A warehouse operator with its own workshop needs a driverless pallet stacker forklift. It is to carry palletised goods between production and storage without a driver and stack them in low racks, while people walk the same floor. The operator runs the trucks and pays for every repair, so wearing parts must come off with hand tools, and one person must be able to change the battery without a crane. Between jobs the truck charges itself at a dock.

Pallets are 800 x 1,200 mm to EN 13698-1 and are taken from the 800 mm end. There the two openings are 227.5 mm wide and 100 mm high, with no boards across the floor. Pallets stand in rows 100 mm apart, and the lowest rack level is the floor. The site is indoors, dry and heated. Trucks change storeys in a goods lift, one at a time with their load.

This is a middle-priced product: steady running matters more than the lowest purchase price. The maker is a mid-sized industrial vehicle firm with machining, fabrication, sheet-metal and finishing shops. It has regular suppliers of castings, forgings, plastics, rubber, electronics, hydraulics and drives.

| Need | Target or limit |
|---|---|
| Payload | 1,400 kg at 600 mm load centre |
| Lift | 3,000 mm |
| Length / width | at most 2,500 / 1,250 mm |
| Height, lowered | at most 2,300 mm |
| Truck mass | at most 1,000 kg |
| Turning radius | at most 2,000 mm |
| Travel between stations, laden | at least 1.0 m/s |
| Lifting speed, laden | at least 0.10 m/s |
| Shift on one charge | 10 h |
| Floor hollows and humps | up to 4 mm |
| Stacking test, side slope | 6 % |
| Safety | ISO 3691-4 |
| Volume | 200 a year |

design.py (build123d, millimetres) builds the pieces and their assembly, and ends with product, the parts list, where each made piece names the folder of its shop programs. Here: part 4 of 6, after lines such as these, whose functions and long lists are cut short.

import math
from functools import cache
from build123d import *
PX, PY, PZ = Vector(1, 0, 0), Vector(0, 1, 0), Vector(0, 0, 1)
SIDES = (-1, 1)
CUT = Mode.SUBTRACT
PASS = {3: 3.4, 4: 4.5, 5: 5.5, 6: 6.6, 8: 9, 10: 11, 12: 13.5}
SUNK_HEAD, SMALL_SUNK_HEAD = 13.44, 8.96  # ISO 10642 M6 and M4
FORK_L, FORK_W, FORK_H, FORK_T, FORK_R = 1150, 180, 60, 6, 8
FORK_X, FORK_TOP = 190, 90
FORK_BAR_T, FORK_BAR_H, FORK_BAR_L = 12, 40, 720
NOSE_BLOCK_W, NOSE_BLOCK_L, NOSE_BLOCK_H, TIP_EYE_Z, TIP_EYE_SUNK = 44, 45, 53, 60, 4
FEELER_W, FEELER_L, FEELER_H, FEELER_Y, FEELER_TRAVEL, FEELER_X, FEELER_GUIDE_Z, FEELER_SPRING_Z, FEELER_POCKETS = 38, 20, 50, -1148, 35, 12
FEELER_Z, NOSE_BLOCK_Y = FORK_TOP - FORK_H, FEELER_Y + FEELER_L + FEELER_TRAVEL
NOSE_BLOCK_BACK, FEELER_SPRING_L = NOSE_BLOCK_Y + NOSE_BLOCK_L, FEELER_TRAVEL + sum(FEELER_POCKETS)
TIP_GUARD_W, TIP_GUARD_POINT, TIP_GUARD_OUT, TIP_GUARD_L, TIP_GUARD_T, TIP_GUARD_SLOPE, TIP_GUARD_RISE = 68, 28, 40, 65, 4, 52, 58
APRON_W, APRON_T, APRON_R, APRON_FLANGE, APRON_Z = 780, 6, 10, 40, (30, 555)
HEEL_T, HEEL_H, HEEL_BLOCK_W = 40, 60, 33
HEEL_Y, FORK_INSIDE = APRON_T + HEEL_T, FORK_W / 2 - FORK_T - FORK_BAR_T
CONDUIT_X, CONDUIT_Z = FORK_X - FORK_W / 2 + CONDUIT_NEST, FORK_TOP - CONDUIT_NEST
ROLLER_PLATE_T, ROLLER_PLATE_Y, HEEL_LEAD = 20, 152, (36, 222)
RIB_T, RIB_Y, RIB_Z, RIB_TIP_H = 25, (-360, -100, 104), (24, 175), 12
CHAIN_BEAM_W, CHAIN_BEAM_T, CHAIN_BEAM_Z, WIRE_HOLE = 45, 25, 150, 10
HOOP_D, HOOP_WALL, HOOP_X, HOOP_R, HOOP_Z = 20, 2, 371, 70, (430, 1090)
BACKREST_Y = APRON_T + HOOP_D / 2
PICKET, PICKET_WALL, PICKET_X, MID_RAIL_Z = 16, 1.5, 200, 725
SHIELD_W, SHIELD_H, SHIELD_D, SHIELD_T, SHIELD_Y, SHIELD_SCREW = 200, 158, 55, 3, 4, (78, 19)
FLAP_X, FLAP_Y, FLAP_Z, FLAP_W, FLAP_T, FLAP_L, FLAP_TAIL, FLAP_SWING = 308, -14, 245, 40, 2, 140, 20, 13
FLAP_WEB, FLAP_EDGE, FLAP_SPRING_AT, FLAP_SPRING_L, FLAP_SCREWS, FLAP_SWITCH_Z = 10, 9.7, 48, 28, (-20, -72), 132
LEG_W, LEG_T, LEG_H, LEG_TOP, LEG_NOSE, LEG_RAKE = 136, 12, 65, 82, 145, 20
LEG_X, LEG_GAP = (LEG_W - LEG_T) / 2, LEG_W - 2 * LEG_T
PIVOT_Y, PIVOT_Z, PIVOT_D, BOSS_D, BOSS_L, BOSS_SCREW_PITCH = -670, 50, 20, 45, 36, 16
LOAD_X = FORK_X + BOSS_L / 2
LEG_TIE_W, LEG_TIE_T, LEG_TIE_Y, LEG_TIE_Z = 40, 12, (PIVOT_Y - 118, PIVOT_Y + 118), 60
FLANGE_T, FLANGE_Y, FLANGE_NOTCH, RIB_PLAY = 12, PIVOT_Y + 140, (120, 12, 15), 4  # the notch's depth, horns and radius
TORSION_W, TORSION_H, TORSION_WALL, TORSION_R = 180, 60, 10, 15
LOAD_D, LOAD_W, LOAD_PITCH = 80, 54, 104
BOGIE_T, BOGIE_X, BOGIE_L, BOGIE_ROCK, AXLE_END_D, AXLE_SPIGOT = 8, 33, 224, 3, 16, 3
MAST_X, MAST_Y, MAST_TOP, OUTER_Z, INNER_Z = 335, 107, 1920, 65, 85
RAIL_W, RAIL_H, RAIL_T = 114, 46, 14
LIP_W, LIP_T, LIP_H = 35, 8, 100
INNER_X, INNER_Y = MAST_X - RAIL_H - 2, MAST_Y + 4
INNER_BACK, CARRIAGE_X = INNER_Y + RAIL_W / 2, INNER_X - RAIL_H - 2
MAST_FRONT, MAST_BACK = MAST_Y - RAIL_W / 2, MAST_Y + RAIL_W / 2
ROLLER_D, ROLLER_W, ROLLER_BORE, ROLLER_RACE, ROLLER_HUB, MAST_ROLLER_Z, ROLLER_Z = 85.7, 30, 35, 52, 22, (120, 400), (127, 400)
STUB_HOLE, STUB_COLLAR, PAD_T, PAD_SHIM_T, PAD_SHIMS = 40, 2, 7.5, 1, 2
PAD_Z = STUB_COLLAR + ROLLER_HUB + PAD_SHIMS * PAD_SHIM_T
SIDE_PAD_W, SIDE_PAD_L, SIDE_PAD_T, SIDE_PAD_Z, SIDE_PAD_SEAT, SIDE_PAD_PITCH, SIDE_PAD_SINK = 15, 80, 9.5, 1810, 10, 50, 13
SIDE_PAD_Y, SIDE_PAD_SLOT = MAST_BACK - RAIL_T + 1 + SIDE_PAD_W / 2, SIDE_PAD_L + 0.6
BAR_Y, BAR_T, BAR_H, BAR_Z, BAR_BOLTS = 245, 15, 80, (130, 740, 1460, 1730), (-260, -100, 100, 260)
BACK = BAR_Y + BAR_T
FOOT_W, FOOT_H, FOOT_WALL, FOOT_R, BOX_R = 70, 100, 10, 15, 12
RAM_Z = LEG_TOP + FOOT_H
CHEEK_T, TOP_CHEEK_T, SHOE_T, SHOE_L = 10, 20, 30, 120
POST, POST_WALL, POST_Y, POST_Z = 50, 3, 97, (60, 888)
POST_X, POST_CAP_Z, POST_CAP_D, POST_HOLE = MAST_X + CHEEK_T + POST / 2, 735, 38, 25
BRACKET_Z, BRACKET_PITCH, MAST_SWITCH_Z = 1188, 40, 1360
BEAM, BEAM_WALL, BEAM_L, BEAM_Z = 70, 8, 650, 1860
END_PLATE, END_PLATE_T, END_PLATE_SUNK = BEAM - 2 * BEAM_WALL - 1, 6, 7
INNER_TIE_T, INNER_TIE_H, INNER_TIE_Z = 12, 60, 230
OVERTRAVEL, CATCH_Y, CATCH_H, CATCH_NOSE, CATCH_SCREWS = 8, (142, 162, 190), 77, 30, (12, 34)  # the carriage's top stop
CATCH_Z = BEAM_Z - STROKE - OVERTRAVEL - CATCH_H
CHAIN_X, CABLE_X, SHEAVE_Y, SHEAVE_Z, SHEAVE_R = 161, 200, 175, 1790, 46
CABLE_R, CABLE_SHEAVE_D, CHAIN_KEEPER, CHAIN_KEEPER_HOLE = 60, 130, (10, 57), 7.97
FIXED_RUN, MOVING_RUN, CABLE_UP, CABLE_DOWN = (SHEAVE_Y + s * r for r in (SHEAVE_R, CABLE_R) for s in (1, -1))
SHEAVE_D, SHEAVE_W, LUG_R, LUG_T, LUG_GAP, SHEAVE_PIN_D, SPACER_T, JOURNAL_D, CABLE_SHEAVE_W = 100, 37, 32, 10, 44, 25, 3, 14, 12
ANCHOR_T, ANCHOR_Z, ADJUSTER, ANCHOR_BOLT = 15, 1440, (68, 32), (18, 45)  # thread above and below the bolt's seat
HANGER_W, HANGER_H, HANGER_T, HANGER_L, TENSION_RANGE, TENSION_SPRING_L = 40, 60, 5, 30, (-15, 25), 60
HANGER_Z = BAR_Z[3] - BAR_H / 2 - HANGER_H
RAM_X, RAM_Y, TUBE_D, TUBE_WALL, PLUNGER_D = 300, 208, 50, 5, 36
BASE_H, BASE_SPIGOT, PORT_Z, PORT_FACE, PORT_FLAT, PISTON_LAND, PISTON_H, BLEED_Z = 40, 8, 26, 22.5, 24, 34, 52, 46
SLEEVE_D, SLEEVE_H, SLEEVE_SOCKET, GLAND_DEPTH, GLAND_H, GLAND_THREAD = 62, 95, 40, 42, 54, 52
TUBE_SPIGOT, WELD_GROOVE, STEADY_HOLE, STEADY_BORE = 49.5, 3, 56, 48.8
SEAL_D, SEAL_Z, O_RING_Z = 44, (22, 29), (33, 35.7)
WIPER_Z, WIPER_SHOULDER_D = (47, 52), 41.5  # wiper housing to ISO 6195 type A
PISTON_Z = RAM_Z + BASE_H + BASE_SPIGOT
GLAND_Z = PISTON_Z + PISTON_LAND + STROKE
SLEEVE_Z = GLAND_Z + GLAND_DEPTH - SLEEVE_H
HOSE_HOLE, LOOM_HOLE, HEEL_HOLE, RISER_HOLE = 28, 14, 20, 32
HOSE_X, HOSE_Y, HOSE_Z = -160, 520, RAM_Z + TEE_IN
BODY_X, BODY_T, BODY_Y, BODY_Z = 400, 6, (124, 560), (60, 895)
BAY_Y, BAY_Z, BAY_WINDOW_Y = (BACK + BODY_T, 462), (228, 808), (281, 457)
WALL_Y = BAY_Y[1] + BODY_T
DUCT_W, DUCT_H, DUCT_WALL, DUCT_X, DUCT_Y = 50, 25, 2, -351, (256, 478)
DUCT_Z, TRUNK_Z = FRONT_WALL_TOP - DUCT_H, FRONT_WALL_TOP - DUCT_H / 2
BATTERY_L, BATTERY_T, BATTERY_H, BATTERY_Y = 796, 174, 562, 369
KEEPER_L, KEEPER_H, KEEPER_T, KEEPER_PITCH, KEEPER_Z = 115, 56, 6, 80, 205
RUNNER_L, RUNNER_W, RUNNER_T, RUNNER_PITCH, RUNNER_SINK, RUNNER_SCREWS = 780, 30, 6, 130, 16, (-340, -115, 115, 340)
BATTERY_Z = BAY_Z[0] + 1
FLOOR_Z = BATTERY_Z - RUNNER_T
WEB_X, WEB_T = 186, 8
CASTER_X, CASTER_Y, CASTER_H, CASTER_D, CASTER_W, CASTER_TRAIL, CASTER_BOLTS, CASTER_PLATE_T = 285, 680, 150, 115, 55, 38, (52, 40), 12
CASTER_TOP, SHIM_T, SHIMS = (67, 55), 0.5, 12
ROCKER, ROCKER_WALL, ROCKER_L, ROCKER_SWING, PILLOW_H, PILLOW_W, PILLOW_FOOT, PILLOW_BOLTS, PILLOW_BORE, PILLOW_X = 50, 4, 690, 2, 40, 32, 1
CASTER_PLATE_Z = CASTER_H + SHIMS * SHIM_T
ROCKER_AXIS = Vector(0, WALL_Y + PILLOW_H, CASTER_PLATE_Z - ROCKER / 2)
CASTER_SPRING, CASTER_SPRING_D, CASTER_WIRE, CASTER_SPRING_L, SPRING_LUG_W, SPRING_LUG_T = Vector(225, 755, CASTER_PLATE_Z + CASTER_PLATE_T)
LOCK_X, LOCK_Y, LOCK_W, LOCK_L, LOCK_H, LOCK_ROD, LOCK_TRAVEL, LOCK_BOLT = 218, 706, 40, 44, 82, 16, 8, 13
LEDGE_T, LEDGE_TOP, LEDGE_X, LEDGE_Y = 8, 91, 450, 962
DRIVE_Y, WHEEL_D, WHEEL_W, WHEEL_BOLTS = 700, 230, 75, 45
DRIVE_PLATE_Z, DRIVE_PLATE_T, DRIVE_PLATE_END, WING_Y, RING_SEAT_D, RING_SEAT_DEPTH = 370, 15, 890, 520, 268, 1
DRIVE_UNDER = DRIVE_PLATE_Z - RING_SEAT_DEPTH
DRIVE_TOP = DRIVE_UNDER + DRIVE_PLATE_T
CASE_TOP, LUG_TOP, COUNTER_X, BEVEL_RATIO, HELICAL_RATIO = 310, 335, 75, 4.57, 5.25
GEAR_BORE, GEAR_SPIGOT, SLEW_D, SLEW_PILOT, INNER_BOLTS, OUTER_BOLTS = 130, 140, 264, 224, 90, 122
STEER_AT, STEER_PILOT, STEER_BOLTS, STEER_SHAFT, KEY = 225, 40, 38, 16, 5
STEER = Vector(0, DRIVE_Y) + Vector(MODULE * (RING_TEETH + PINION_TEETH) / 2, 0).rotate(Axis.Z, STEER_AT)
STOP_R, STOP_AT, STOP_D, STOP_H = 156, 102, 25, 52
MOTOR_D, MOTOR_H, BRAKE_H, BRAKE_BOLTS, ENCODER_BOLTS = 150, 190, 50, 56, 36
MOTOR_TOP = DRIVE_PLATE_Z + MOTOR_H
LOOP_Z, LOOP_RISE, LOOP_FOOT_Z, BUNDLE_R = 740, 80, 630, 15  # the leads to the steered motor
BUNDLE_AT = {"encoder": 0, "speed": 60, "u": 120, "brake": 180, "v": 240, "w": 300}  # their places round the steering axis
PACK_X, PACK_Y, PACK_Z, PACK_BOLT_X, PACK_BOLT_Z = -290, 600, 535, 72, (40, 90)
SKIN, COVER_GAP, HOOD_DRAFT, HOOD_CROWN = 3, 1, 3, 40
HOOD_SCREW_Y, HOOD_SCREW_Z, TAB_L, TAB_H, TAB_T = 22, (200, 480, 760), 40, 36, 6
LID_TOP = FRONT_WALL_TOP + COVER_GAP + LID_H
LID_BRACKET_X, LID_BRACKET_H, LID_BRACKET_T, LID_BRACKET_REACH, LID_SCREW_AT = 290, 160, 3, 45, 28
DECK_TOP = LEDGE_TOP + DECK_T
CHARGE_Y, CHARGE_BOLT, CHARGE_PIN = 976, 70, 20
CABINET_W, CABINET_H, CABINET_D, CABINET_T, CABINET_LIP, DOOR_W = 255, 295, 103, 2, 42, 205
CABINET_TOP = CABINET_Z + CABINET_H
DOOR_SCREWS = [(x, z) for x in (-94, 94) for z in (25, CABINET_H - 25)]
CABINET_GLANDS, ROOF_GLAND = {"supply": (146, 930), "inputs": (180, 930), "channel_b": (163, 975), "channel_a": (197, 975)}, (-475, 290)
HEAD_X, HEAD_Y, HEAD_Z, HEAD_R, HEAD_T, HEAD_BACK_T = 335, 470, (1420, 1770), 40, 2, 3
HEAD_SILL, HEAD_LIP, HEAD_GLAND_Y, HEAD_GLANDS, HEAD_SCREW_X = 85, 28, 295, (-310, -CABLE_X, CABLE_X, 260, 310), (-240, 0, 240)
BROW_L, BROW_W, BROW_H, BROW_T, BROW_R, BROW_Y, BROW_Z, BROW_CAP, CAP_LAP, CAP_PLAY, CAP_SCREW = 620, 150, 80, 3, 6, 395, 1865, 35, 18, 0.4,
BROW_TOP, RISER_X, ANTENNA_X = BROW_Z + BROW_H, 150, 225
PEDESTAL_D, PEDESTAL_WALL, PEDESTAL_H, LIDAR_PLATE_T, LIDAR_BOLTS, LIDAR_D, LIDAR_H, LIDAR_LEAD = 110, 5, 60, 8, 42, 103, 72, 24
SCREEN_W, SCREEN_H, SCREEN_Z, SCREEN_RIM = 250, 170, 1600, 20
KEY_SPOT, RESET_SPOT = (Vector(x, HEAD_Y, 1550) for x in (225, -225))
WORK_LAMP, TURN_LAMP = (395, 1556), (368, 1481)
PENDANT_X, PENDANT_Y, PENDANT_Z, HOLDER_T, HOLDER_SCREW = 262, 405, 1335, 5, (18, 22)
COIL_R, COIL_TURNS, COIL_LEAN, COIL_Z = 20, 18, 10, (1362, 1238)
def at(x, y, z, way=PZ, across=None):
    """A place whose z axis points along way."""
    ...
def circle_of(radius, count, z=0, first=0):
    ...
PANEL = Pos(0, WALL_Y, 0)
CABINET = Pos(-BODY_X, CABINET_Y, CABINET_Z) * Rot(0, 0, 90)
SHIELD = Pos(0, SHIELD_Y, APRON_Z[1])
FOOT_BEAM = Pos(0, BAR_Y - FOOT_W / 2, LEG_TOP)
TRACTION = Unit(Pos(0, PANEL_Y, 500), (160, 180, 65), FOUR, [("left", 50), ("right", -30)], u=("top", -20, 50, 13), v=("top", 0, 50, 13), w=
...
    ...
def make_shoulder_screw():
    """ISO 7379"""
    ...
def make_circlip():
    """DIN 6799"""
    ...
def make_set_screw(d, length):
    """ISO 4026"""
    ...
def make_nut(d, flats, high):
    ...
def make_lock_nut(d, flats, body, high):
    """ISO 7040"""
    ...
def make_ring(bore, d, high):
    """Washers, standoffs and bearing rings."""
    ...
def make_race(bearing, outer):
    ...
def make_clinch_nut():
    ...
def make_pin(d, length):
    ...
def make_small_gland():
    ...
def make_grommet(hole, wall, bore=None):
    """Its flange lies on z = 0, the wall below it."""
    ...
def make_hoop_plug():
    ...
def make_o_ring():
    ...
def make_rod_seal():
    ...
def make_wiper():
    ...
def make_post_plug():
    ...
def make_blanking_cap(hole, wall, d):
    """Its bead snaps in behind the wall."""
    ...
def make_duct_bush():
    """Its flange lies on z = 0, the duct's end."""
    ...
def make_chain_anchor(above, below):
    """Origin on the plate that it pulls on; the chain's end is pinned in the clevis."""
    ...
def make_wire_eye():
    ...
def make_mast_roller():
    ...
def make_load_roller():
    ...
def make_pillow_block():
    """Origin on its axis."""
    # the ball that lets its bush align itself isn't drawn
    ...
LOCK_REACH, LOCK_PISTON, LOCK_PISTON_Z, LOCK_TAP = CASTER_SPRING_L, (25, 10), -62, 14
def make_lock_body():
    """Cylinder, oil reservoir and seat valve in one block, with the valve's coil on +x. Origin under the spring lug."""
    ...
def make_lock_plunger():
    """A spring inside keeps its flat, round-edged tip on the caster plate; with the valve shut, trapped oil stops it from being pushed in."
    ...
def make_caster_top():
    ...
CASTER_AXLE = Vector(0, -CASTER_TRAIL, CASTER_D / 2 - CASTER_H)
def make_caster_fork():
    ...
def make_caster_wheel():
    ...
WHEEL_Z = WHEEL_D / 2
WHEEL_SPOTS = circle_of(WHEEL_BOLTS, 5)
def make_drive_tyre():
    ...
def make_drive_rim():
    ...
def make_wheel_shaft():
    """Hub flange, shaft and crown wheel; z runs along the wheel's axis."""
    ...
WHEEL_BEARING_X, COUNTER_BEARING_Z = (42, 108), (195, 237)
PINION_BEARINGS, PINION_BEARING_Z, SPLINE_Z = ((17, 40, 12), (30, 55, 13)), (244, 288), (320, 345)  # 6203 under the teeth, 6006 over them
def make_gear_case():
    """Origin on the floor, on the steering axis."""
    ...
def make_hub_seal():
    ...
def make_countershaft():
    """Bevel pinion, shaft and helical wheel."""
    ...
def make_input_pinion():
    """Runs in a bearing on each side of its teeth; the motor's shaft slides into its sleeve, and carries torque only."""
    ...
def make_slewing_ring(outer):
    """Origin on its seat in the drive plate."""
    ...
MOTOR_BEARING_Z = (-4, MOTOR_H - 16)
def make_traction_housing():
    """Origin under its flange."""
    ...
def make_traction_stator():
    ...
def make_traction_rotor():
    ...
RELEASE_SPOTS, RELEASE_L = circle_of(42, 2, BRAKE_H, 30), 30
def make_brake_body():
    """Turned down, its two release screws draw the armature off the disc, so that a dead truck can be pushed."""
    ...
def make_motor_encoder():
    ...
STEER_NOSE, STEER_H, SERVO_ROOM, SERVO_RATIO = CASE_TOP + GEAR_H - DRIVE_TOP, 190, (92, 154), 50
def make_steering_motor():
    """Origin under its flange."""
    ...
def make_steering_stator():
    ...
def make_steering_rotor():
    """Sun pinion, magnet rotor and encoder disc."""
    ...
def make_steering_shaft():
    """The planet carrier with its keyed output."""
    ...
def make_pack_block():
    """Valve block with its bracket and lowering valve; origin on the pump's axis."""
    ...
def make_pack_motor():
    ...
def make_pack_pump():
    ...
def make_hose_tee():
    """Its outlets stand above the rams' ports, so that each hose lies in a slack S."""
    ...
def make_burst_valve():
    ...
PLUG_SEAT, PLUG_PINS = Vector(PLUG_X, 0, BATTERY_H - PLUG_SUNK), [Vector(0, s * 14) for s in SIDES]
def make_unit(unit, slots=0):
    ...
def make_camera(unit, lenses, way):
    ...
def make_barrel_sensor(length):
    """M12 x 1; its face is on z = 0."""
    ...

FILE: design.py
def make_screen():
    w, h = SCREEN_W / 2, SCREEN_H / 2
    with BuildPart() as p:
        pad(Plane.XZ.offset(-6), oblong(-w - SCREEN_RIM, w + SCREEN_RIM, -h - SCREEN_RIM, h + SCREEN_RIM, 10), 6)
        pad(Plane.XZ, oblong(-w, w, -h, h, 3), 32)
        block(8 - w, w - 8, 5, 6, 8 - h, h - 8, CUT)
        rods([(0, -32, 0)], -PY, 12, 8)
        holes(SCREEN_SPOTS, PY, PASS[5], 6)
    return p.part


LAMP_STEM = 20


def make_work_lamp():
    with BuildPart() as p:
        spin([(0, -LAMP_STEM), (20, -LAMP_STEM), (20, 0), (48, 0), (48, 20, 12), (0, 24)])
    return p.part


def make_key_switch():
    with BuildPart() as p:
        spin([(0, -LAMP_STEM), (20, -LAMP_STEM), (20, 0), (28, 0), (28, 8, 2), (0, 8)])
    return p.part


def make_reset_button():
    with BuildPart() as p:
        spin([(0, -LAMP_STEM), (20, -LAMP_STEM), (20, 0), (28, 0), (28, 8, 2), (20, 8), (20, 6), (0, 6)])
    return p.part


def make_switch_key():
    with BuildPart() as p:
        pad(Plane.YZ.offset(-1), mirrored([(4, 8), (4, 12), (11, 16, 3), (11, 32, 8)]), 2)
    return p.part


def make_turn_lamp():
    with BuildPart() as p:
        pad(Plane.XY, oblong(-44, 44, -29, 29, 20), 22)
        fillet(p.edges().group_by(Axis.Z)[-1], 10)
        rods([(0, 0)], -PZ, 20, LAMP_STEM)
    return p.part


PENDANT_LEAD, MAGNET_D, MAGNET_T, MAGNET_Z = Vector(0, -18, -80), 32, 6, 25


def make_pendant():
    """Its magnetic back lies on y = 0; the enabling switch is on its flank."""
    with BuildPart() as p:
        pad(Plane.XZ, mirrored([(34, 66, 12), (34, 10, 30), (16, -72, 10)]), 36)
        fillet(p.edges().group_by(Axis.Y)[0], 6)
        rods([(x, -36, z) for x, z in ((-14, 44), (14, 44), (-14, 16), (14, 16), (0, -16))], -PY, 16, 3)
        rods([PENDANT_LEAD], PZ, 10, 8)
        pad(Plane.YZ.offset(30), oblong(-26, -10, 18, 52, 4), 8)
        holes([(0, 0, MAGNET_Z)], -PY, MAGNET_D, MAGNET_T)
    return p.part


# ------------------------------------------------------------------------------------------------ the truck

PLACES = {}


def copies(name, piece, places):
    PLACES[name] = list(places)
    return [place * piece for place in PLACES[name]]


def every(*names):
    return [f"{name}-{k + 1}" for name in names for k in range(len(PLACES[name]))]


def nth(name, *numbers):
    return [f"{name}-{k}" for k in numbers]


def put(what, way=None, travel=60):
    names = every(what) if isinstance(what, str) and what[0] != "@" else [what] if isinstance(what, str) else what
    return [{"put": names, **({"from": [round(v, 4) for v in way], "travel": travel} if way else {})}]


def along_axis(what, travel=60, sign=1):
    """Steps for screws, nuts and the like: each comes along its own axis."""
    steps = {}
    for copy in every(what) if isinstance(what, str) else what:
        name, k = copy.rsplit("-", 1)
        way = Plane(PLACES[name][int(k) - 1]).z_dir * sign
        steps.setdefault(tuple(round(v, 4) + 0 for v in way), []).append(copy)
    return [{"put": names, "from": list(way), "travel": travel} for way, names in steps.items()]


def by_path(copy, *moves):
    return [{"put": [copy], "path": [[round(v, 3) for v in move] for move in moves]}]


def from_sides(name, travel=60, sign=1):
    """Steps for copies that come from the side that they lie on."""
    return [step for s in SIDES for step in put([copy for copy, place in zip(every(name), PLACES[name]) if place.position.X * s > 0], PX * s * sign, travel)]


def group(name, *steps):
    return [{"group": name, "steps": [step for some in steps for step in some]}]


def lead(d, finish, *stations, body="chassis", radius=None):
    """A cable through corners with bends of three diameters, or of the radius given. None repeats a coordinate; a name changes the body that carries what follows."""
    points, bodies = [], []
    for station in stations:
        if isinstance(station, str):
            body = station
        else:
            points.append(Vector(*[old if new is None else new for new, old in zip(station, points[-1] if points else station)]))
            bodies.append(body)
    ways = [(b - a).normalized() for a, b in zip(points, points[1:])]
    through = [(bodies[0], points[0], ways[0])]
    for corner, carrier, before, after in zip(points[1:], bodies[1:], ways, ways[1:]):
        reach = (radius or 3.05 * d) * math.tan(math.radians(before.get_angle(after)) / 2)
        through += [(carrier, corner - before * reach, before), (carrier, corner + after * reach, after)] if reach > 0.01 else [(carrier, corner, after)]
    return strand(d, finish, through + [(bodies[-1], points[-1], ways[-1])])


def strand(d, finish, through):
    return {"d": d, "finish": finish, "through": [[body, [round(v, 2) for v in point], [round(v, 4) for v in way]] for body, point, way in through]}


def over_sheave(x, radius):
    """From the fixed side up over a sheave and down to the carriage's side."""
    centre = Vector(x, SHEAVE_Y, SHEAVE_Z)
    return [["mast", [round(v, 2) for v in centre + PY.rotate(Axis.X, a) * radius], [round(v, 4) for v in PZ.rotate(Axis.X, a)]] for a in range(0, 181, 45)]


def reeved(fixed, x, radius, moving):
    return {**fixed, "through": fixed["through"] + over_sheave(x, radius) + moving["through"]}


def slack_loop(d, finish, unit, socket, way, end):
    """Arches free from the panel to the steering axis and comes down along it to the steered motor, so that steering doesn't draw it taut."""
    start = unit.socket(socket)
    near, far = start + way * max(40, LOOP_Z - start.Z), Vector(0, DRIVE_Y, LOOP_Z) + PX.rotate(Axis.Z, BUNDLE_AT[socket]) * BUNDLE_R
    return strand(d, finish, [("chassis", start, way), ("chassis", near, way), ("chassis", (near + far) / 2 + PZ * LOOP_RISE, (far - near).normalized()),
                              ("steering", far, -PZ), ("steering", Vector(end.X, end.Y, max(end.Z + 20, LOOP_FOOT_Z)), -PZ), ("steering", end, -PZ)])


def coiled(start, end, way):
    """A cable's turns from start to end; it enters and leaves along way, and the coil lies to -x."""
    steps, run = 4 * COIL_TURNS, end - start
    turned = lambda v, k: v.rotate(Axis((0, 0, 0), PX.cross(way)), 90 * k)
    return strand(0, "", [("chassis", start + run * k / steps + (turned(PX, k) - PX) * COIL_R, (turned(way, k) * 2 * math.pi * COIL_R * COIL_TURNS + run).normalized()) for k in range(1, steps)])["through"]


def thread(male, d, pitch, start, end):
    return {"male": male, "d": d, "pitch": pitch, "from": list(Vector(start)), "to": list(Vector(end))}


def nuts_in(spots, d, pitch, reach):
    return [thread(False, d, pitch, v, Vector(v) + reach) for v in spots]


if __name__ == "__main__":
    LEGS = [s * FORK_X for s in SIDES]
    BOGIES = [s * LOAD_X for s in SIDES]
    AXLES = [(x, PIVOT_Y + s * LOAD_PITCH / 2, LOAD_D / 2) for x in BOGIES for s in SIDES]
    SIDE_PADS = [at(s * (MAST_X - RAIL_H + SIDE_PAD_SEAT), SIDE_PAD_Y, SIDE_PAD_Z, PX * -s, PZ) for s in SIDES]

    LOAD_SEATS = [at(x + s * LOAD_SEAT, y, z, PX * s) for x, y, z in AXLES for s in SIDES]
    STUBS = [at(s * x, y, z, PX * s) for x, y, heights in ((INNER_X, MAST_Y, MAST_ROLLER_Z), (CARRIAGE_X, INNER_Y, ROLLER_Z)) for s in SIDES for z in heights]
    SHEAVE_SEATS = [at(s * CHAIN_X + v * SPACER_T / 2, SHEAVE_Y, SHEAVE_Z, PX * v) for s in SIDES for v in SIDES]
    PINS = [at(s * PIN_X, SHEAVE_Y, SHEAVE_Z, PX * s) for s in SIDES]
    RAMS = [Pos(s * RAM_X, RAM_Y, 0) * Rot(0, 0, 90 - 90 * s) for s in SIDES]
    TENSIONERS = [Pos(s * CABLE_X, CABLE_UP, HANGER_Z - TENSION_SPRING_L) for s in SIDES]
    ANCHORS = [(Pos(s * CHAIN_X, y, z), t) for y, z, t in ((FIXED_RUN, ANCHOR_Z + ANCHOR_T / 2, ANCHOR_T), (MOVING_RUN, CHAIN_BEAM_Z + CHAIN_BEAM_T, CHAIN_BEAM_T)) for s in SIDES]
    NOSES, FEELERS = ([Pos(x, y, 0) for x in LEGS] for y in (NOSE_BLOCK_Y, FEELER_Y))
    FEELER_SEATS = [Vector(x, FEELER_Y + FEELER_L - FEELER_POCKETS[0], FEELER_SPRING_Z) for x in LEGS]
    CATCHES = [Pos(s * (CARRIAGE_X - ROLLER_PLATE_T / 2), CATCH_Y[0], CATCH_Z) for s in SIDES]
    FLAPS = [Pos(s * FLAP_X, FLAP_Y, FLAP_Z) for s in SIDES]
    CASTERS = [Pos(s * CASTER_X, CASTER_Y, CASTER_H) for s in SIDES]
    CASTER_SPRINGS = [Pos(s * CASTER_SPRING.X, CASTER_SPRING.Y, CASTER_SPRING.Z) for s in SIDES]
    LOCKS = [Pos(s * LOCK_X, LOCK_Y, CASTER_SPRING.Z + LOCK_REACH) * Rot(0, 0, 90 - 90 * s) for s in SIDES]
    LINKS = [(TERMINALS.terminal(0), FUSE.terminal(1)), (FUSE.terminal(0), CONTACTOR.terminal(1)), (CONTACTOR.terminal(0), TRACTION.terminal(1)), (TRACTION.terminal(0), BRANCHES.terminal(0))]
    DRIVE, MOTOR, BRAKE, ENCODER = (Pos(0, DRIVE_Y, z) for z in (0, DRIVE_PLATE_Z, MOTOR_TOP, MOTOR_TOP + BRAKE_H))
    WHEEL = at(0, DRIVE_Y, WHEEL_Z, PX, PZ)
    PINION, GEARHEAD = Pos(STEER.X, STEER.Y, CASE_TOP) * Rot(0, 0, STEER_AT - 180), Pos(STEER.X, STEER.Y, DRIVE_TOP)
    PACK, TEE = Pos(PACK_X, PACK_Y, PACK_Z), Pos(0, RAM_Y, RAM_Z)
    BATTERY, CHARGE = Pos(0, BATTERY_Y, BATTERY_Z), Pos(0, CHARGE_Y, DECK_TOP)
    PLUG = BATTERY * Location(PLUG_SEAT)
    KEEPERS = [at(s * BODY_X, BATTERY_Y, KEEPER_Z, PX * s, PY * s) for s in SIDES]
    HOOD = Pos(0, BODY_Y[1], 0)
    TABS = [HOOD * hood_screw_place(s, z) for s in SIDES for z in HOOD_SCREW_Z]
    LIDAR = Pos(0, BROW_Y, BROW_TOP + PEDESTAL_H)
    SCREEN, PENDANT = Pos(0, HEAD_Y, SCREEN_Z), Pos(PENDANT_X, PENDANT_Y, PENDANT_Z)
    KEY_SWITCH, RESET = (at(*v, PY, PX) for v in (KEY_SPOT, RESET_SPOT))
    MAST_SWITCH = at(MAST_X, MAST_Y, MAST_SWITCH_Z, PX, PY)
    LAMPS = {lamp: [at(s * (HEAD_X + HEAD_T), *lamp, PX * s, PY) for s in SIDES] for lamp in (WORK_LAMP, TURN_LAMP)}
    CABINET_INLETS = [at(-BODY_X, y, z, PX) for y, z in CABINET_GLANDS.values()] + [at(*ROOF_GLAND, CABINET_TOP)]
    HEAD_INLETS = [at(x, HEAD_GLAND_Y, HEAD_Z[0] + HEAD_T, -PZ) for x in HEAD_GLANDS]
    SENSOR_L, HOME_L, SENSOR_GAP = 55, 66, 1.5
    HOME_Z, TIP_FACE = LUG_TOP + SENSOR_GAP, NOSE_BLOCK_Y + TIP_EYE_SUNK
    UPSIDE_DOWN = Rot(180, 0, 0)
    up = lambda z: Pos(0, 0, z)
    on = lambda place, spots, way=PZ, z=0: [place * at(*Vector(v), way) * up(z) for v in spots]
    spot = lambda place, v: (place * Location(Vector(v))).position
    HERE = Pos(0, 0, 0)
    CABINET_NUTS = [*on(CABINET, [(x, CABINET_D, z) for x, z in DOOR_SCREWS], -PY, CABINET_T), *on(HERE, SEAT_SCREWS, PZ, CABINET_T), *on(HERE, STAY_SCREWS + CABINET_STOP.spots(), -PZ, CABINET_T),
                    *on(SAFETY.place, SAFETY.wells, -PY, CABINET_T)]
    SHELL_NUTS = [*on(SCREEN, SCREEN_SPOTS, -PY, HEAD_T), *on(HERE, HEAD_STOP.spots(), -PY, HEAD_T), *on(HERE, HOLDER_SPOTS, PZ, HEAD_T)]

    assembly = Compound(children=[
        # load frame
        *copies("Leg bar", make_leg_bar(), [Pos(x + s * LEG_X, PIVOT_Y, LEG_TOP - LEG_H / 2) for x in LEGS for s in SIDES]),  # Leg bar
        *copies("Leg tie", make_leg_tie(), [Pos(x, y, LEG_TIE_Z + LEG_TIE_T / 2) for x in LEGS for y in LEG_TIE_Y]),  # Leg tie
        *copies("Leg flange", make_leg_flange(), [Pos(s * FORK_X, 0, z) * Rot(0, 90 - 90 * s, 0) for s in SIDES for z in (LEG_TOP - LEG_H + FLANGE_T / 2, LEG_TOP - FLANGE_T / 2)]),  # Leg flange
        *copies("Pivot boss", make_pivot_boss(), [at(s * (FORK_X - LEG_GAP / 2), PIVOT_Y, PIVOT_Z, PX * s, PZ) for s in SIDES]),  # Pivot boss
        *copies("Torsion box", make_torsion_box(), [Pos(0, BAR_Y - TORSION_W / 2, LEG_TOP - TORSION_H / 2)]),  # Torsion box
        *copies("Mast shoe", make_mast_shoe(), [Pos(s * (MAST_X - SHOE_W / 2), MAST_FRONT + SHOE_L / 2, OUTER_Z - SHOE_T / 2) for s in SIDES]),  # Mast shoe
        *copies("Foot beam", make_foot_beam(), [FOOT_BEAM]),  # Foot beam
        *copies("Left outer rail", make_left_outer_rail(), [Pos(-MAST_X, MAST_Y, OUTER_Z) * Rot(0, 0, -90)]),  # Left outer rail
        *copies("Right outer rail", make_right_outer_rail(), [Pos(MAST_X, MAST_Y, OUTER_Z) * Rot(0, 0, 90)]),  # Right outer rail
        *copies("Side shim", make_side_shim(), [seat * up(k * PAD_SHIM_T) for k in range(PAD_SHIMS) for seat in SIDE_PADS]),  # Side shim
        *copies("Side pad", make_side_pad(), [seat * up(PAD_SHIMS * PAD_SHIM_T) for seat in SIDE_PADS]),  # Side pad
        *copies("Side pad screw, thread lock", make_countersunk_screw(20, 4), [place * Pos(x, 0, SIDE_PAD_T - (SIDE_PAD_SINK - SMALL_SUNK_HEAD) / 2) for place in PLACES["Side pad"] for x in SIDE_PAD_SCREWS]),  # Side pad screw, thread lock
        *copies("Rail lip", make_rail_lip(), [Pos(s * (x - LIP_W / 2), y - RAIL_W / 2, MAST_TOP) for x, y in ((MAST_X, MAST_Y), (INNER_X, INNER_Y)) for s in SIDES]),  # Rail lip
        *copies("Foot cheek", make_foot_cheek(), [Pos(s * (MAST_X + CHEEK_T / 2), MAST_FRONT, LEG_TOP - LEG_H) for s in SIDES]),  # Foot cheek
        *copies("Tie cheek", make_tie_cheek(), [Pos(s * (MAST_X + CHEEK_T / 2), BACK, z) for s in SIDES for z in BAR_Z[1:3]]),  # Tie cheek
        *copies("Top cheek", make_top_cheek(), [Pos(s * (MAST_X + TOP_CHEEK_T / 2), BACK, BAR_Z[3]) for s in SIDES]),  # Top cheek
        *copies("Cross bar", make_cross_bar(), [Pos(0, BAR_Y, z) for z in BAR_Z]),  # Cross bar
        *copies("Anchor plate", make_anchor_plate(), [Pos(s * RAM_X, RAM_Y, ANCHOR_Z) * Rot(0, 90 - 90 * s, 0) for s in SIDES]),  # Anchor plate
        *copies("Anchor grommet", make_grommet(LOOM_HOLE, ANCHOR_T), [Pos(s * CABLE_X, FIXED_RUN, ANCHOR_Z + ANCHOR_T / 2) for s in SIDES]),  # Anchor grommet
        *copies("Ram steady", make_grommet(STEADY_HOLE, ANCHOR_T, STEADY_BORE), [ram * up(ANCHOR_Z + ANCHOR_T / 2) for ram in RAMS]),  # Ram steady
        *copies("Tension hanger", make_tension_hanger(), [Pos(s * CABLE_X, CABLE_UP + HANGER_W / 2, HANGER_Z) * Rot(0, 0, 180) for s in SIDES]),  # Tension hanger
        *copies("Tension sleeve", make_tension_sleeve(), TENSIONERS),  # Tension sleeve
        *copies("Tension spring", make_tension_spring(), TENSIONERS),  # Tension spring
        *copies("Tension clip", make_circlip(), [place * up(TENSION_GROOVE) * Rot(0, 0, 90) for place in TENSIONERS]),  # Tension clip
        *copies("Tension gland", make_small_gland(), [place * up(-TENSION_CUP[1]) * UPSIDE_DOWN for place in TENSIONERS]),  # Tension gland
        *copies("Corner post", make_corner_post(), [at(s * POST_X, POST_Y, POST_Z[0], PZ, PX * s) for s in SIDES]),  # Corner post
        *copies("Post cap", make_blanking_cap(POST_HOLE, POST_WALL, POST_CAP_D), [at(s * (POST_X + POST / 2), POST_Y, POST_CAP_Z, PX * s) for s in SIDES]),  # Post cap
        *copies("Post plug", make_post_plug(), [Pos(s * POST_X, POST_Y, POST_Z[1]) for s in SIDES]),  # Post plug
        # bogies
        *copies("Bogie plate", make_bogie_plate(), [Pos(x + s * BOGIE_X, PIVOT_Y, PIVOT_Z) * Rot(0, 0, 90 - 90 * s) for x in BOGIES for s in SIDES]),  # Bogie plate
        *copies("Load axle", make_load_axle(), [at(*axle, PX) for axle in AXLES]),  # Load axle
        *copies("Load axle screw, thread lock", make_countersunk_screw(16), [at(x + s * (BOGIE_X + BOGIE_T / 2), y, z, PX * s) for x, y, z in AXLES for s in SIDES]),  # Load axle screw, thread lock
        *copies("Load bearing inner", make_race(LOAD_BEARING, False), LOAD_SEATS),  # Load bearing inner
        *copies("Load bearing outer", make_race(LOAD_BEARING, True), LOAD_SEATS),  # Load bearing outer
        *copies("Load roller", make_load_roller(), [at(*axle, PX) for axle in AXLES]),  # Load roller
        *copies("Bogie pin", make_bogie_pin(), [at(x, PIVOT_Y, PIVOT_Z, PX) for x in LEGS]),  # Bogie pin
        *copies("Bogie pin screw", make_set_screw(8, 12), [boss * at(PIVOT_PROFILE[2][0] / 2 + 12, 0, (BOSS_L + s * BOSS_SCREW_PITCH) / 2, PX) for boss in PLACES["Pivot boss"] for s in SIDES]),  # Bogie pin screw
        # rams
        *copies("Ram base", make_ram_base(), [ram * up(RAM_Z) for ram in RAMS]),  # Ram base
        *copies("Ram tube", make_ram_tube(), [ram * up(RAM_Z + BASE_H) for ram in RAMS]),  # Ram tube
        *copies("Ram sleeve", make_ram_sleeve(), [ram * up(SLEEVE_Z) for ram in RAMS]),  # Ram sleeve
        *copies("Bleed plug", make_set_screw(6, 8), [ram * at(0.5 - SLEEVE_D / 2, 0, SLEEVE_Z + BLEED_Z, -PX) for ram in RAMS]),  # Bleed plug
        *copies("Ram gland", make_ram_gland(), [ram * up(GLAND_Z) for ram in RAMS]),  # Ram gland
        *copies("Rod seal", make_rod_seal(), [ram * up(GLAND_Z + SEAL_Z[0] + 0.5) for ram in RAMS]),  # Rod seal
        *copies("Wiper", make_wiper(), [ram * up(GLAND_Z + WIPER_Z[0]) for ram in RAMS]),  # Wiper
        *copies("Gland O-ring", make_o_ring(), [ram * up(GLAND_Z + sum(O_RING_Z) / 2) for ram in RAMS]),  # Gland O-ring
        *copies("Ram piston", make_ram_piston(), [ram * up(PISTON_Z) for ram in RAMS]),  # Ram piston
        *copies("Plunger", make_plunger(), [ram * up(PISTON_Z + PISTON_H) for ram in RAMS]),  # Plunger
        *copies("Piston screw, thread lock", make_cap_screw(12, 40), [ram * up(PISTON_Z + PISTON_WELL[1]) * UPSIDE_DOWN for ram in RAMS]),  # Piston screw, thread lock
        *copies("Plunger screw, thread lock", make_cap_screw(12, 25), [ram * up(BEAM_Z + BEAM_WALL) for ram in RAMS]),  # Plunger screw, thread lock
        *copies("Ram foot screw, thread lock", make_cap_screw(8, 20), [ram * up(RAM_Z - FOOT_WALL) * UPSIDE_DOWN for ram in RAMS]),  # Ram foot screw, thread lock
        *copies("Burst valve", make_burst_valve(), [ram * at(-PORT_FACE, 0, RAM_Z + PORT_Z, -PX) for ram in RAMS]),  # Burst valve
        *copies("Hose tee", make_hose_tee(), [TEE]),  # Hose tee
        *copies("Tee screw", make_cap_screw(6, 20), on(TEE, TEE_SCREWS, z=14)),  # Tee screw
        # inner mast
        *copies("Left inner rail", make_left_inner_rail(), [Pos(-INNER_X, INNER_Y, INNER_Z) * Rot(0, 0, -90)]),  # Left inner rail
        *copies("Right inner rail", make_right_inner_rail(), [Pos(INNER_X, INNER_Y, INNER_Z) * Rot(0, 0, 90)]),  # Right inner rail
        *copies("Inner tie", make_inner_tie(), [Pos(0, INNER_BACK - INNER_TIE_T / 2, INNER_TIE_Z)]),  # Inner tie
        *copies("Head beam", make_head_beam(), [Pos(0, INNER_BACK + BEAM / 2, BEAM_Z + BEAM / 2)]),  # Head beam
        *copies("Beam end plate", make_beam_end_plate(), [Pos(s * ((BEAM_L - END_PLATE_T) / 2 - END_PLATE_SUNK), INNER_BACK + BEAM / 2, BEAM_Z + BEAM_WALL) for s in SIDES]),  # Beam end plate
        *copies("Sheave lug", make_sheave_lug(), [Pos(s * CHAIN_X + v * (LUG_GAP + LUG_T) / 2, SHEAVE_Y, SHEAVE_Z) for s in SIDES for v in SIDES]),  # Sheave lug
        *copies("Stub axle", make_stub_axle(), STUBS),  # Stub axle
        *copies("Mast roller inner", make_ring(ROLLER_BORE, ROLLER_RACE, ROLLER_HUB), [stub * up(STUB_COLLAR) for stub in STUBS]),  # Mast roller inner
        *copies("Mast roller outer", make_mast_roller(), [stub * up(STUB_COLLAR) for stub in STUBS]),  # Mast roller outer
        *copies("Pad shim", make_pad_shim(), [stub * up(STUB_COLLAR + ROLLER_HUB + k * PAD_SHIM_T) for k in range(PAD_SHIMS) for stub in STUBS]),  # Pad shim
        *copies("Thrust pad", make_thrust_pad(), [stub * up(PAD_Z) for stub in STUBS]),  # Thrust pad
        *copies("Pad screw, thread lock", make_countersunk_screw(20), [stub * up(PAD_Z + PAD_T - PAD_WEAR) for stub in STUBS]),  # Pad screw, thread lock
        *copies("Chain sheave", make_chain_sheave(), [at(s * CHAIN_X, SHEAVE_Y, SHEAVE_Z, PX) for s in SIDES]),  # Chain sheave
        *copies("Sheave bearing inner", make_race(SHEAVE_BEARING, False), SHEAVE_SEATS),  # Sheave bearing inner
        *copies("Sheave bearing outer", make_race(SHEAVE_BEARING, True), SHEAVE_SEATS),  # Sheave bearing outer
        *copies("Sheave spacer", make_sheave_spacer(), [at(s * CHAIN_X + v * (SHEAVE_BEARING[2] + SPACER_T) - SPACER_T / 2, SHEAVE_Y, SHEAVE_Z, PX) for s in SIDES for v in (-1, 0, 1)]),  # Sheave spacer
        *copies("Sheave pin", make_sheave_pin(), PINS),  # Sheave pin
        *copies("Sheave pin screw", make_set_screw(6, 20), [lug * at(0, -PIN_PROFILE[4][0] / 2 - 20, 0, -PY) for lug in PLACES["Sheave lug"]]),  # Sheave pin screw
        *copies("Chain keeper", make_pin(8, LUG_GAP + 2 * LUG_T + 1), [Pos(0, *CHAIN_KEEPER) * pin * up(-1) for pin in PINS]),  # Chain keeper
        *copies("Cable sheave", make_cable_sheave(), [at(s * CABLE_X, SHEAVE_Y, SHEAVE_Z, PX * s) for s in SIDES]),  # Cable sheave
        *copies("Sheave washer", make_ring(*WIDE_WASHER), [pin * up(PIN_L) for pin in PINS]),  # Sheave washer
        *copies("Sheave screw, thread lock", make_button_screw(6, 10), [pin * up(PIN_L + WIDE_WASHER[2]) for pin in PINS]),  # Sheave screw, thread lock
        *copies("Chain adjuster", make_chain_anchor(*ADJUSTER), [place for place, _ in ANCHORS[:2]]),  # Chain adjuster
        *copies("Chain anchor", make_chain_anchor(*ANCHOR_BOLT), [place for place, _ in ANCHORS[2:]]),  # Chain anchor
        *copies("Anchor lock nut", make_nut(12, 18, 10.8), [place for place, _ in ANCHORS]),  # Anchor lock nut
        *copies("Anchor nut", make_nut(12, 18, 10.8), [place * up(-t) * UPSIDE_DOWN for place, t in ANCHORS]),  # Anchor nut
        # carriage
        *copies("Apron", make_apron(), [HERE]),  # Apron
        *copies("Fork", make_fork(), [Pos(x, 0, FORK_TOP) for x in LEGS]),  # Fork
        *copies("Fork bar", make_fork_bar(), [Pos(x + s * (FORK_W / 2 - FORK_T - FORK_BAR_T / 2), APRON_T, FORK_TOP - FORK_H) for x in LEGS for s in SIDES]),  # Fork bar
        *copies("Tip conduit", make_tip_conduit(), [at(s * CONDUIT_X, APRON_T, CONDUIT_Z, -PY) for s in SIDES]),  # Tip conduit
        *copies("Nose block", make_nose_block(), NOSES),  # Nose block
        *copies("Heel bar", make_heel_bar(), [Pos(0, APRON_T, FORK_TOP)]),  # Heel bar
        *copies("Heel block", make_heel_block(), [Pos(x + s * (FORK_INSIDE + HEEL_BLOCK_W / 2), APRON_T + HEEL_T / 2, FORK_TOP - FORK_H / 2) * Rot(0, 0, 90 + 90 * s) for x in LEGS for s in SIDES]),  # Heel block
        *copies("Heel rib", make_heel_rib(), [Pos(s * (BETWEEN_X - RIB_T / 2), 0, 0) for s in SIDES]),  # Heel rib
        *copies("Roller plate", make_roller_plate(), [Pos(s * (CARRIAGE_X - ROLLER_PLATE_T / 2), INNER_Y, ROLLER_Z[0]) for s in SIDES]),  # Roller plate
        *copies("Carriage stop", make_carriage_stop(), CATCHES),  # Carriage stop
        *copies("Carriage stop screw", make_cap_screw(10, 40), [place for catch in CATCHES for place in on(catch, [(0, CATCH_Y[1] - CATCH_Y[0], z) for z in CATCH_SCREWS], PY)]),  # Carriage stop screw
        *copies("Carriage tie", make_carriage_tie(), [Pos(0, APRON_T, APRON_Z[1])]),  # Carriage tie
        *copies("Chain beam", make_chain_beam(), [up(CHAIN_BEAM_Z)]),  # Chain beam
        *copies("Backrest hoop", make_backrest_hoop(), [Pos(0, BACKREST_Y, HOOP_Z[0])]),  # Backrest hoop
        *copies("Hoop plug", make_hoop_plug(), [Pos(s * HOOP_X, BACKREST_Y, HOOP_Z[0]) for s in SIDES]),  # Hoop plug
        *copies("Heel grommet", make_grommet(HEEL_HOLE, ROLLER_PLATE_T), [at(s * BETWEEN_X, *HEEL_LEAD, PX * -s) for s in SIDES]),  # Heel grommet
        *copies("Long picket", make_long_picket(), [Pos(s * PICKET_X, BACKREST_Y, APRON_Z[1]) for s in SIDES]),  # Long picket
        *copies("Short picket", make_short_picket(), [Pos(0, BACKREST_Y, MID_RAIL_Z + PICKET / 2)]),  # Short picket
        *copies("Mid rail", make_mid_rail(), [at(PICKET / 2 - PICKET_X, BACKREST_Y, MID_RAIL_Z, PX, PY)]),  # Mid rail
        *copies("IO shield", make_io_shield(), [SHIELD]),  # IO shield
        *copies("Shield nut", make_clinch_nut(), on(FORK_IO.place, FORK_IO.wells, -PY, SHIELD_T)),  # Shield nut
        *copies("Shield screw", make_cap_screw(6, 12), [Pos(s * SHIELD_SCREW[0], SHIELD_SCREW[1], APRON_Z[1] + SHIELD_T) for s in SIDES]),  # Shield screw
        *copies("Fork IO module", make_unit(FORK_IO), [FORK_IO.place]),  # Fork IO module
        *copies("IO module screw", make_cap_screw(5, 10), FORK_IO.screws()),  # IO module screw
        *copies("Pallet camera", make_camera(PALLET_CAMERA, [(s * 18, 0, 6) for s in SIDES], -PY), [PALLET_CAMERA.place]),  # Pallet camera
        *copies("Pallet camera screw", make_cap_screw(5, 10), PALLET_CAMERA.screws()),  # Pallet camera screw
        *copies("Carriage gland", make_small_gland(), [Pos(s * CABLE_X, CABLE_DOWN, CHAIN_BEAM_Z + CHAIN_BEAM_T) for s in SIDES]),  # Carriage gland
        *copies("Height encoder", make_unit(HEIGHT_ENCODER), [HEIGHT_ENCODER.place]),  # Height encoder
        *copies("Height encoder screw", make_cap_screw(5, 12), HEIGHT_ENCODER.screws()),  # Height encoder screw
        *copies("Wire eye", make_wire_eye(), [Pos(0, MOVING_RUN, LEG_TOP)]),  # Wire eye

        *copies("Feeler block", make_feeler_block(), FEELERS),  # Feeler block
        *copies("Feeler guide", make_shoulder_screw(), [place for nose in NOSES for place in on(nose, GUIDE_SPOTS, PY, NOSE_BLOCK_L)]),  # Feeler guide
        *copies("Feeler spring", make_feeler_spring(), on(HERE, FEELER_SEATS, PY)),  # Feeler spring
        *copies("Feeler switch", make_unit(FEELER_SWITCH), [Pos(x, 0, 0) * FEELER_SWITCH.place for x in LEGS]),  # Feeler switch
        *copies("Feeler switch screw", make_cap_screw(5, 10), [Pos(x, 0, 0) * place for x in LEGS for place in FEELER_SWITCH.screws()]),  # Feeler switch screw
        *copies("Tip guard", make_tip_guard(), [feeler * up(FEELER_Z) for feeler in FEELERS]),  # Tip guard
        *copies("Tip guard screw", make_button_screw(5, 10), [feeler * at(s * FEELER_X, FEELER_L / 2, FEELER_Z - TIP_GUARD_T, -PZ) for feeler in FEELERS for s in SIDES]),  # Tip guard screw
        *copies("Tip sensor", make_barrel_sensor(SENSOR_L), [at(x, TIP_FACE, TIP_EYE_Z, PY) for x in LEGS]),  # Tip sensor
        *copies("Tip sensor nut", make_nut(12, 18, 6), [at(x, NOSE_BLOCK_BACK, TIP_EYE_Z, PY, PX) for x in LEGS]),  # Tip sensor nut
        *copies("Flap block", make_flap_block(), FLAPS),  # Flap block
        *copies("Flap block screw", make_cap_screw(6, 16), [at(s * FLAP_X, APRON_T, FLAP_Z + z, PY) for s in SIDES for z in FLAP_SCREWS]),  # Flap block screw
        *copies("Heel flap", make_heel_flap(), [flap * FLAP_OUT for flap in FLAPS]),  # Heel flap
        *copies("Flap stud", make_pin(5, 10), [flap * FLAP_OUT * at(0, -FLAP_WEB - FLAP_T, -FLAP_SPRING_AT, PY) for flap in FLAPS]),  # Flap stud
        *copies("Flap pin", make_pin(6, FLAP_PIN_L), [flap * at(-FLAP_PIN_L / 2, 0, 0, PX) for flap in FLAPS]),  # Flap pin
        *copies("Flap spring", make_flap_spring(), [flap * at(*SPRING_SEAT, SPRING_WAY) for flap in FLAPS]),  # Flap spring
        *copies("Heel sensor", make_unit(HEEL_SENSORS[0]), [unit.place for unit in HEEL_SENSORS]),  # Heel sensor
        *copies("Heel sensor screw", make_cap_screw(5, 10), [place for unit in HEEL_SENSORS for place in unit.screws()]),  # Heel sensor screw
        # drive frame
        *copies("Front bulkhead", make_front_bulkhead(), [Pos(0, BACK, 0)]),  # Front bulkhead
        *copies("Rear bulkhead", make_rear_bulkhead(), [Pos(0, BAY_Y[1], 0)]),  # Rear bulkhead
        *copies("Battery floor", make_battery_floor(), [Pos(0, BAY_Y[0], FLOOR_Z)]),  # Battery floor
        *copies("Battery runner", make_battery_runner(), [Pos(0, BATTERY_Y + s * RUNNER_PITCH / 2, FLOOR_Z) for s in SIDES]),  # Battery runner
        *copies("Runner screw", make_countersunk_screw(10), [runner * Pos(x, 0, RUNNER_T - (RUNNER_SINK - SUNK_HEAD) / 2) for runner in PLACES["Battery runner"] for x in RUNNER_SCREWS]),  # Runner screw
        *copies("Side plate", make_side_plate(), [Pos(s * (BODY_X - BODY_T / 2), BATTERY_Y, 0) for s in SIDES]),  # Side plate
        *copies("Drive web", make_drive_web(), [Pos(s * WEB_X, WALL_Y, 0) for s in SIDES]),  # Drive web
        *copies("Drive plate", make_drive_plate(), [DRIVE * up(DRIVE_UNDER)]),  # Drive plate
        *copies("Spring lug", make_spring_lug(), [place * up(CASTER_SPRING_L + SPRING_LUG_T / 2) * Rot(0, 90 - 90 * s, 0) for place, s in zip(CASTER_SPRINGS, SIDES)]),  # Spring lug
        *copies("Ledge", make_ledge(), [up(LEDGE_TOP)]),  # Ledge
        *copies("Hood tab", make_hood_tab(), TABS),  # Hood tab
        *copies("Lid bracket", make_lid_bracket(), [Pos(s * LID_BRACKET_X, y, LID_TOP - SKIN) * Rot(0, 0, turn) for s in SIDES for y, turn in zip(BAY_Y, (0, 180))]),  # Lid bracket
        *copies("Lid nut", make_clinch_nut(), on(up(LID_TOP - SKIN), LID_SCREWS, -PZ, LID_BRACKET_T)),  # Lid nut
        *copies("Hose grommet", make_grommet(HOSE_HOLE, BODY_T), [at(0, BAY_Y[0], HOSE_Z, PY), at(HOSE_X, WALL_Y, HOSE_Z, PY)]),  # Hose grommet
        *copies("Cable duct", make_cable_duct(), [Pos(DUCT_X, DUCT_Y[0], TRUNK_Z)]),  # Cable duct
        *copies("Duct bush", make_duct_bush(), [at(DUCT_X, y, TRUNK_Z, PY * s, PX) for y, s in zip(DUCT_Y, SIDES)]),  # Duct bush
        *copies("Plate grommet", make_grommet(HOSE_HOLE, DRIVE_PLATE_T), [Pos(HOSE_X, HOSE_Y, DRIVE_TOP)]),  # Plate grommet
        *copies("Mast washer", make_ring(*BOLT_WASHER), [at(x, BAY_Y[0], z, PY) for x in BAR_BOLTS for z in BAR_Z[:2]]),  # Mast washer
        *copies("Mast bolt, thread lock", make_cap_screw(12, 20), [at(x, BAY_Y[0] + BOLT_WASHER[2], z, PY) for x in BAR_BOLTS for z in BAR_Z[:2]]),  # Mast bolt, thread lock
        # sprung casters
        *copies("Rocker tube", make_rocker_tube(), [Location(ROCKER_AXIS)]),  # Rocker tube
        *copies("Rocker journal", make_rocker_journal(), [at(*ROCKER_AXIS, PX * s) * up(ROCKER_L / 2) for s in SIDES]),  # Rocker journal
        *copies("Caster plate", make_caster_plate(), [Pos(s * CASTER_X, CASTER_Y, CASTER_PLATE_Z + CASTER_PLATE_T / 2) * Rot(0, 90 - 90 * s, 0) for s in SIDES]),  # Caster plate
        *copies("Pillow block", make_pillow_block(), [Location(ROCKER_AXIS + PX * s * PILLOW_X) for s in SIDES]),  # Pillow block
        *copies("Pillow block screw", make_cap_screw(10, 35), on(PANEL, PILLOW_SPOTS, PY, PILLOW_FOOT)),  # Pillow block screw
        *copies("Pillow block nut", make_lock_nut(10, 16, 8.4, 11.4), on(PANEL, PILLOW_SPOTS, -PY, BODY_T)),  # Pillow block nut
        *copies("Caster spring", make_caster_spring(), CASTER_SPRINGS),  # Caster spring
        *copies("Spring guide screw", make_cap_screw(12, 16), CASTER_SPRINGS + [place * up(CASTER_SPRING_L) * UPSIDE_DOWN for place in CASTER_SPRINGS]),  # Spring guide screw
        *copies("Rocker stop screw", make_cap_screw(10, 16), [at(*DROOP_SPOT, PX * s) * up(WEB_X + WEB_T / 2) for s in SIDES]),  # Rocker stop screw
        *copies("Rocker lock", make_lock_body(), LOCKS),  # Rocker lock
        *copies("Lock plunger", make_lock_plunger(), LOCKS),  # Lock plunger
        *copies("Lock screw", make_cap_screw(8, 20), [place for lock in LOCKS for place in on(lock, LOCK_SPOTS, z=SPRING_LUG_T)]),  # Lock screw
        *copies("Caster shim", make_caster_shim(), [caster * up(k * SHIM_T) for k in reversed(range(SHIMS)) for caster in CASTERS]),  # Caster shim
        *copies("Caster top", make_caster_top(), CASTERS),  # Caster top
        *copies("Caster fork", make_caster_fork(), CASTERS),  # Caster fork
        *copies("Caster wheel", make_caster_wheel(), [caster * at(*CASTER_AXLE, PX) for caster in CASTERS]),  # Caster wheel
        *copies("Caster screw, thread lock", make_cap_screw(10, 25), [place for caster in CASTERS for place in on(caster, CASTER_SPOTS, -PZ, 6)]),  # Caster screw, thread lock
        *copies("Shim stop screw", make_set_screw(8, 16), [place for caster in CASTERS for place in on(caster, SHIM_STOPS, -PZ)]),  # Shim stop screw
        # drive unit
        *copies("Gear case", make_gear_case(), [DRIVE]),  # Gear case
        *copies("Wheel shaft", make_wheel_shaft(), [WHEEL]),  # Wheel shaft
        *copies("Wheel bearing", make_ring(40.04, 68, 19), [WHEEL * up(x) for x in WHEEL_BEARING_X]),  # Wheel bearing
        *copies("Hub seal", make_hub_seal(), [WHEEL * up(32)]),  # Hub seal
        *copies("Countershaft", make_countershaft(), [DRIVE * Pos(COUNTER_X, 0, 0)]),  # Countershaft
        *copies("Countershaft bearing", make_ring(25.04, 52, 15), [DRIVE * Pos(COUNTER_X, 0, z) for z in COUNTER_BEARING_Z]),  # Countershaft bearing
        *copies("Input pinion", make_input_pinion(), [DRIVE]),  # Input pinion
        *copies("Pinion bearing", make_ring(PINION_BEARINGS[0][0] + 0.04, *PINION_BEARINGS[0][1:]), [DRIVE * up(PINION_BEARING_Z[0])]),  # Pinion bearing
        *copies("Sleeve bearing", make_ring(PINION_BEARINGS[1][0] + 0.04, *PINION_BEARINGS[1][1:]), [DRIVE * up(PINION_BEARING_Z[1])]),  # Sleeve bearing
        *copies("Drive rim", make_drive_rim(), [WHEEL]),  # Drive rim
        *copies("Drive tyre", make_drive_tyre(), [WHEEL]),  # Drive tyre
        *copies("Wheel bolt", make_cap_screw(10, 30), on(WHEEL, WHEEL_SPOTS, -PZ, 5)),  # Wheel bolt
        *copies("Ring gear", make_ring_gear(), [DRIVE * up(CASE_TOP)]),  # Ring gear
        *copies("Slewing ring inner", make_slewing_ring(False), [MOTOR]),  # Slewing ring inner
        *copies("Slewing ring outer", make_slewing_ring(True), [MOTOR]),  # Slewing ring outer
        *copies("Traction motor housing", make_traction_housing(), [MOTOR]),  # Traction motor housing
        *copies("Traction stator", make_traction_stator(), [MOTOR]),  # Traction stator
        *copies("Traction rotor", make_traction_rotor(), [MOTOR]),  # Traction rotor
        *copies("Rotor bearing", make_ring(20.04, 47, 14), [MOTOR * up(z) for z in MOTOR_BEARING_Z]),  # Rotor bearing
        *copies("Drive stack screw", make_cap_screw(8, 90), on(MOTOR, circle_of(INNER_BOLTS, 8, first=22.5), z=10)),  # Drive stack screw
        *copies("Slewing ring screw", make_cap_screw(8, 35), on(DRIVE, circle_of(OUTER_BOLTS, 8, first=22.5), z=DRIVE_TOP)),  # Slewing ring screw
        *copies("Brake body", make_brake_body(), [BRAKE]),  # Brake body
        *copies("Brake disc", make_ring(20, 95, 9.6), [BRAKE * up(6.2)]),  # Brake disc
        *copies("Brake release screw", make_cap_screw(8, RELEASE_L), on(BRAKE, RELEASE_SPOTS)),  # Brake release screw
        *copies("Brake screw", make_cap_screw(6, 60), on(BRAKE, circle_of(BRAKE_BOLTS, 3), z=BRAKE_H)),  # Brake screw
        *copies("Motor encoder", make_motor_encoder(), [ENCODER]),  # Motor encoder
        *copies("Encoder screw", make_cap_screw(5, 12), on(ENCODER, [(0, s * ENCODER_BOLTS) for s in SIDES], z=4)),  # Encoder screw
        *copies("Steering motor", make_steering_motor(), [GEARHEAD]),  # Steering motor
        *copies("Steering stator", make_steering_stator(), [GEARHEAD]),  # Steering stator
        *copies("Steering rotor", make_steering_rotor(), [GEARHEAD]),  # Steering rotor
        *copies("Servo bearing", make_ring(12.04, 28, 8), [GEARHEAD * up(z) for z in (SERVO_ROOM[0] - 8, SERVO_ROOM[1])]),  # Servo bearing
        *copies("Steering shaft", make_steering_shaft(), [GEARHEAD * Rot(0, 0, STEER_AT - 180)]),  # Steering shaft
        *copies("Steering motor screw", make_cap_screw(6, 20), on(GEARHEAD, STEER_SPOTS, z=8)),  # Steering motor screw
        *copies("Steering pinion", make_steering_pinion(), [PINION]),  # Steering pinion
        *copies("Pinion washer", make_ring(6.6, 22, 2), [PINION * UPSIDE_DOWN]),  # Pinion washer
        *copies("Pinion screw, thread lock", make_cap_screw(6, 16), [PINION * UPSIDE_DOWN * up(2)]),  # Pinion screw, thread lock
        *copies("Steering stop", make_steering_stop(), on(DRIVE * up(DRIVE_UNDER), STOP_SPOTS, -PZ)),  # Steering stop
        *copies("Steering home switch", make_barrel_sensor(HOME_L), [Pos(0, DRIVE_Y + STOP_R, HOME_Z)]),  # Steering home switch
        *copies("Home switch nut", make_nut(12, 18, 6), [at(0, DRIVE_Y + STOP_R, z, way) for z, way in ((DRIVE_TOP, PZ), (DRIVE_UNDER, -PZ))]),  # Home switch nut
        # power pack, battery, electrical panel
        *copies("Valve block", make_pack_block(), [PACK]),  # Valve block
        *copies("Pump motor", make_pack_motor(), [PACK]),  # Pump motor
        *copies("Gear pump", make_pack_pump(), [PACK]),  # Gear pump
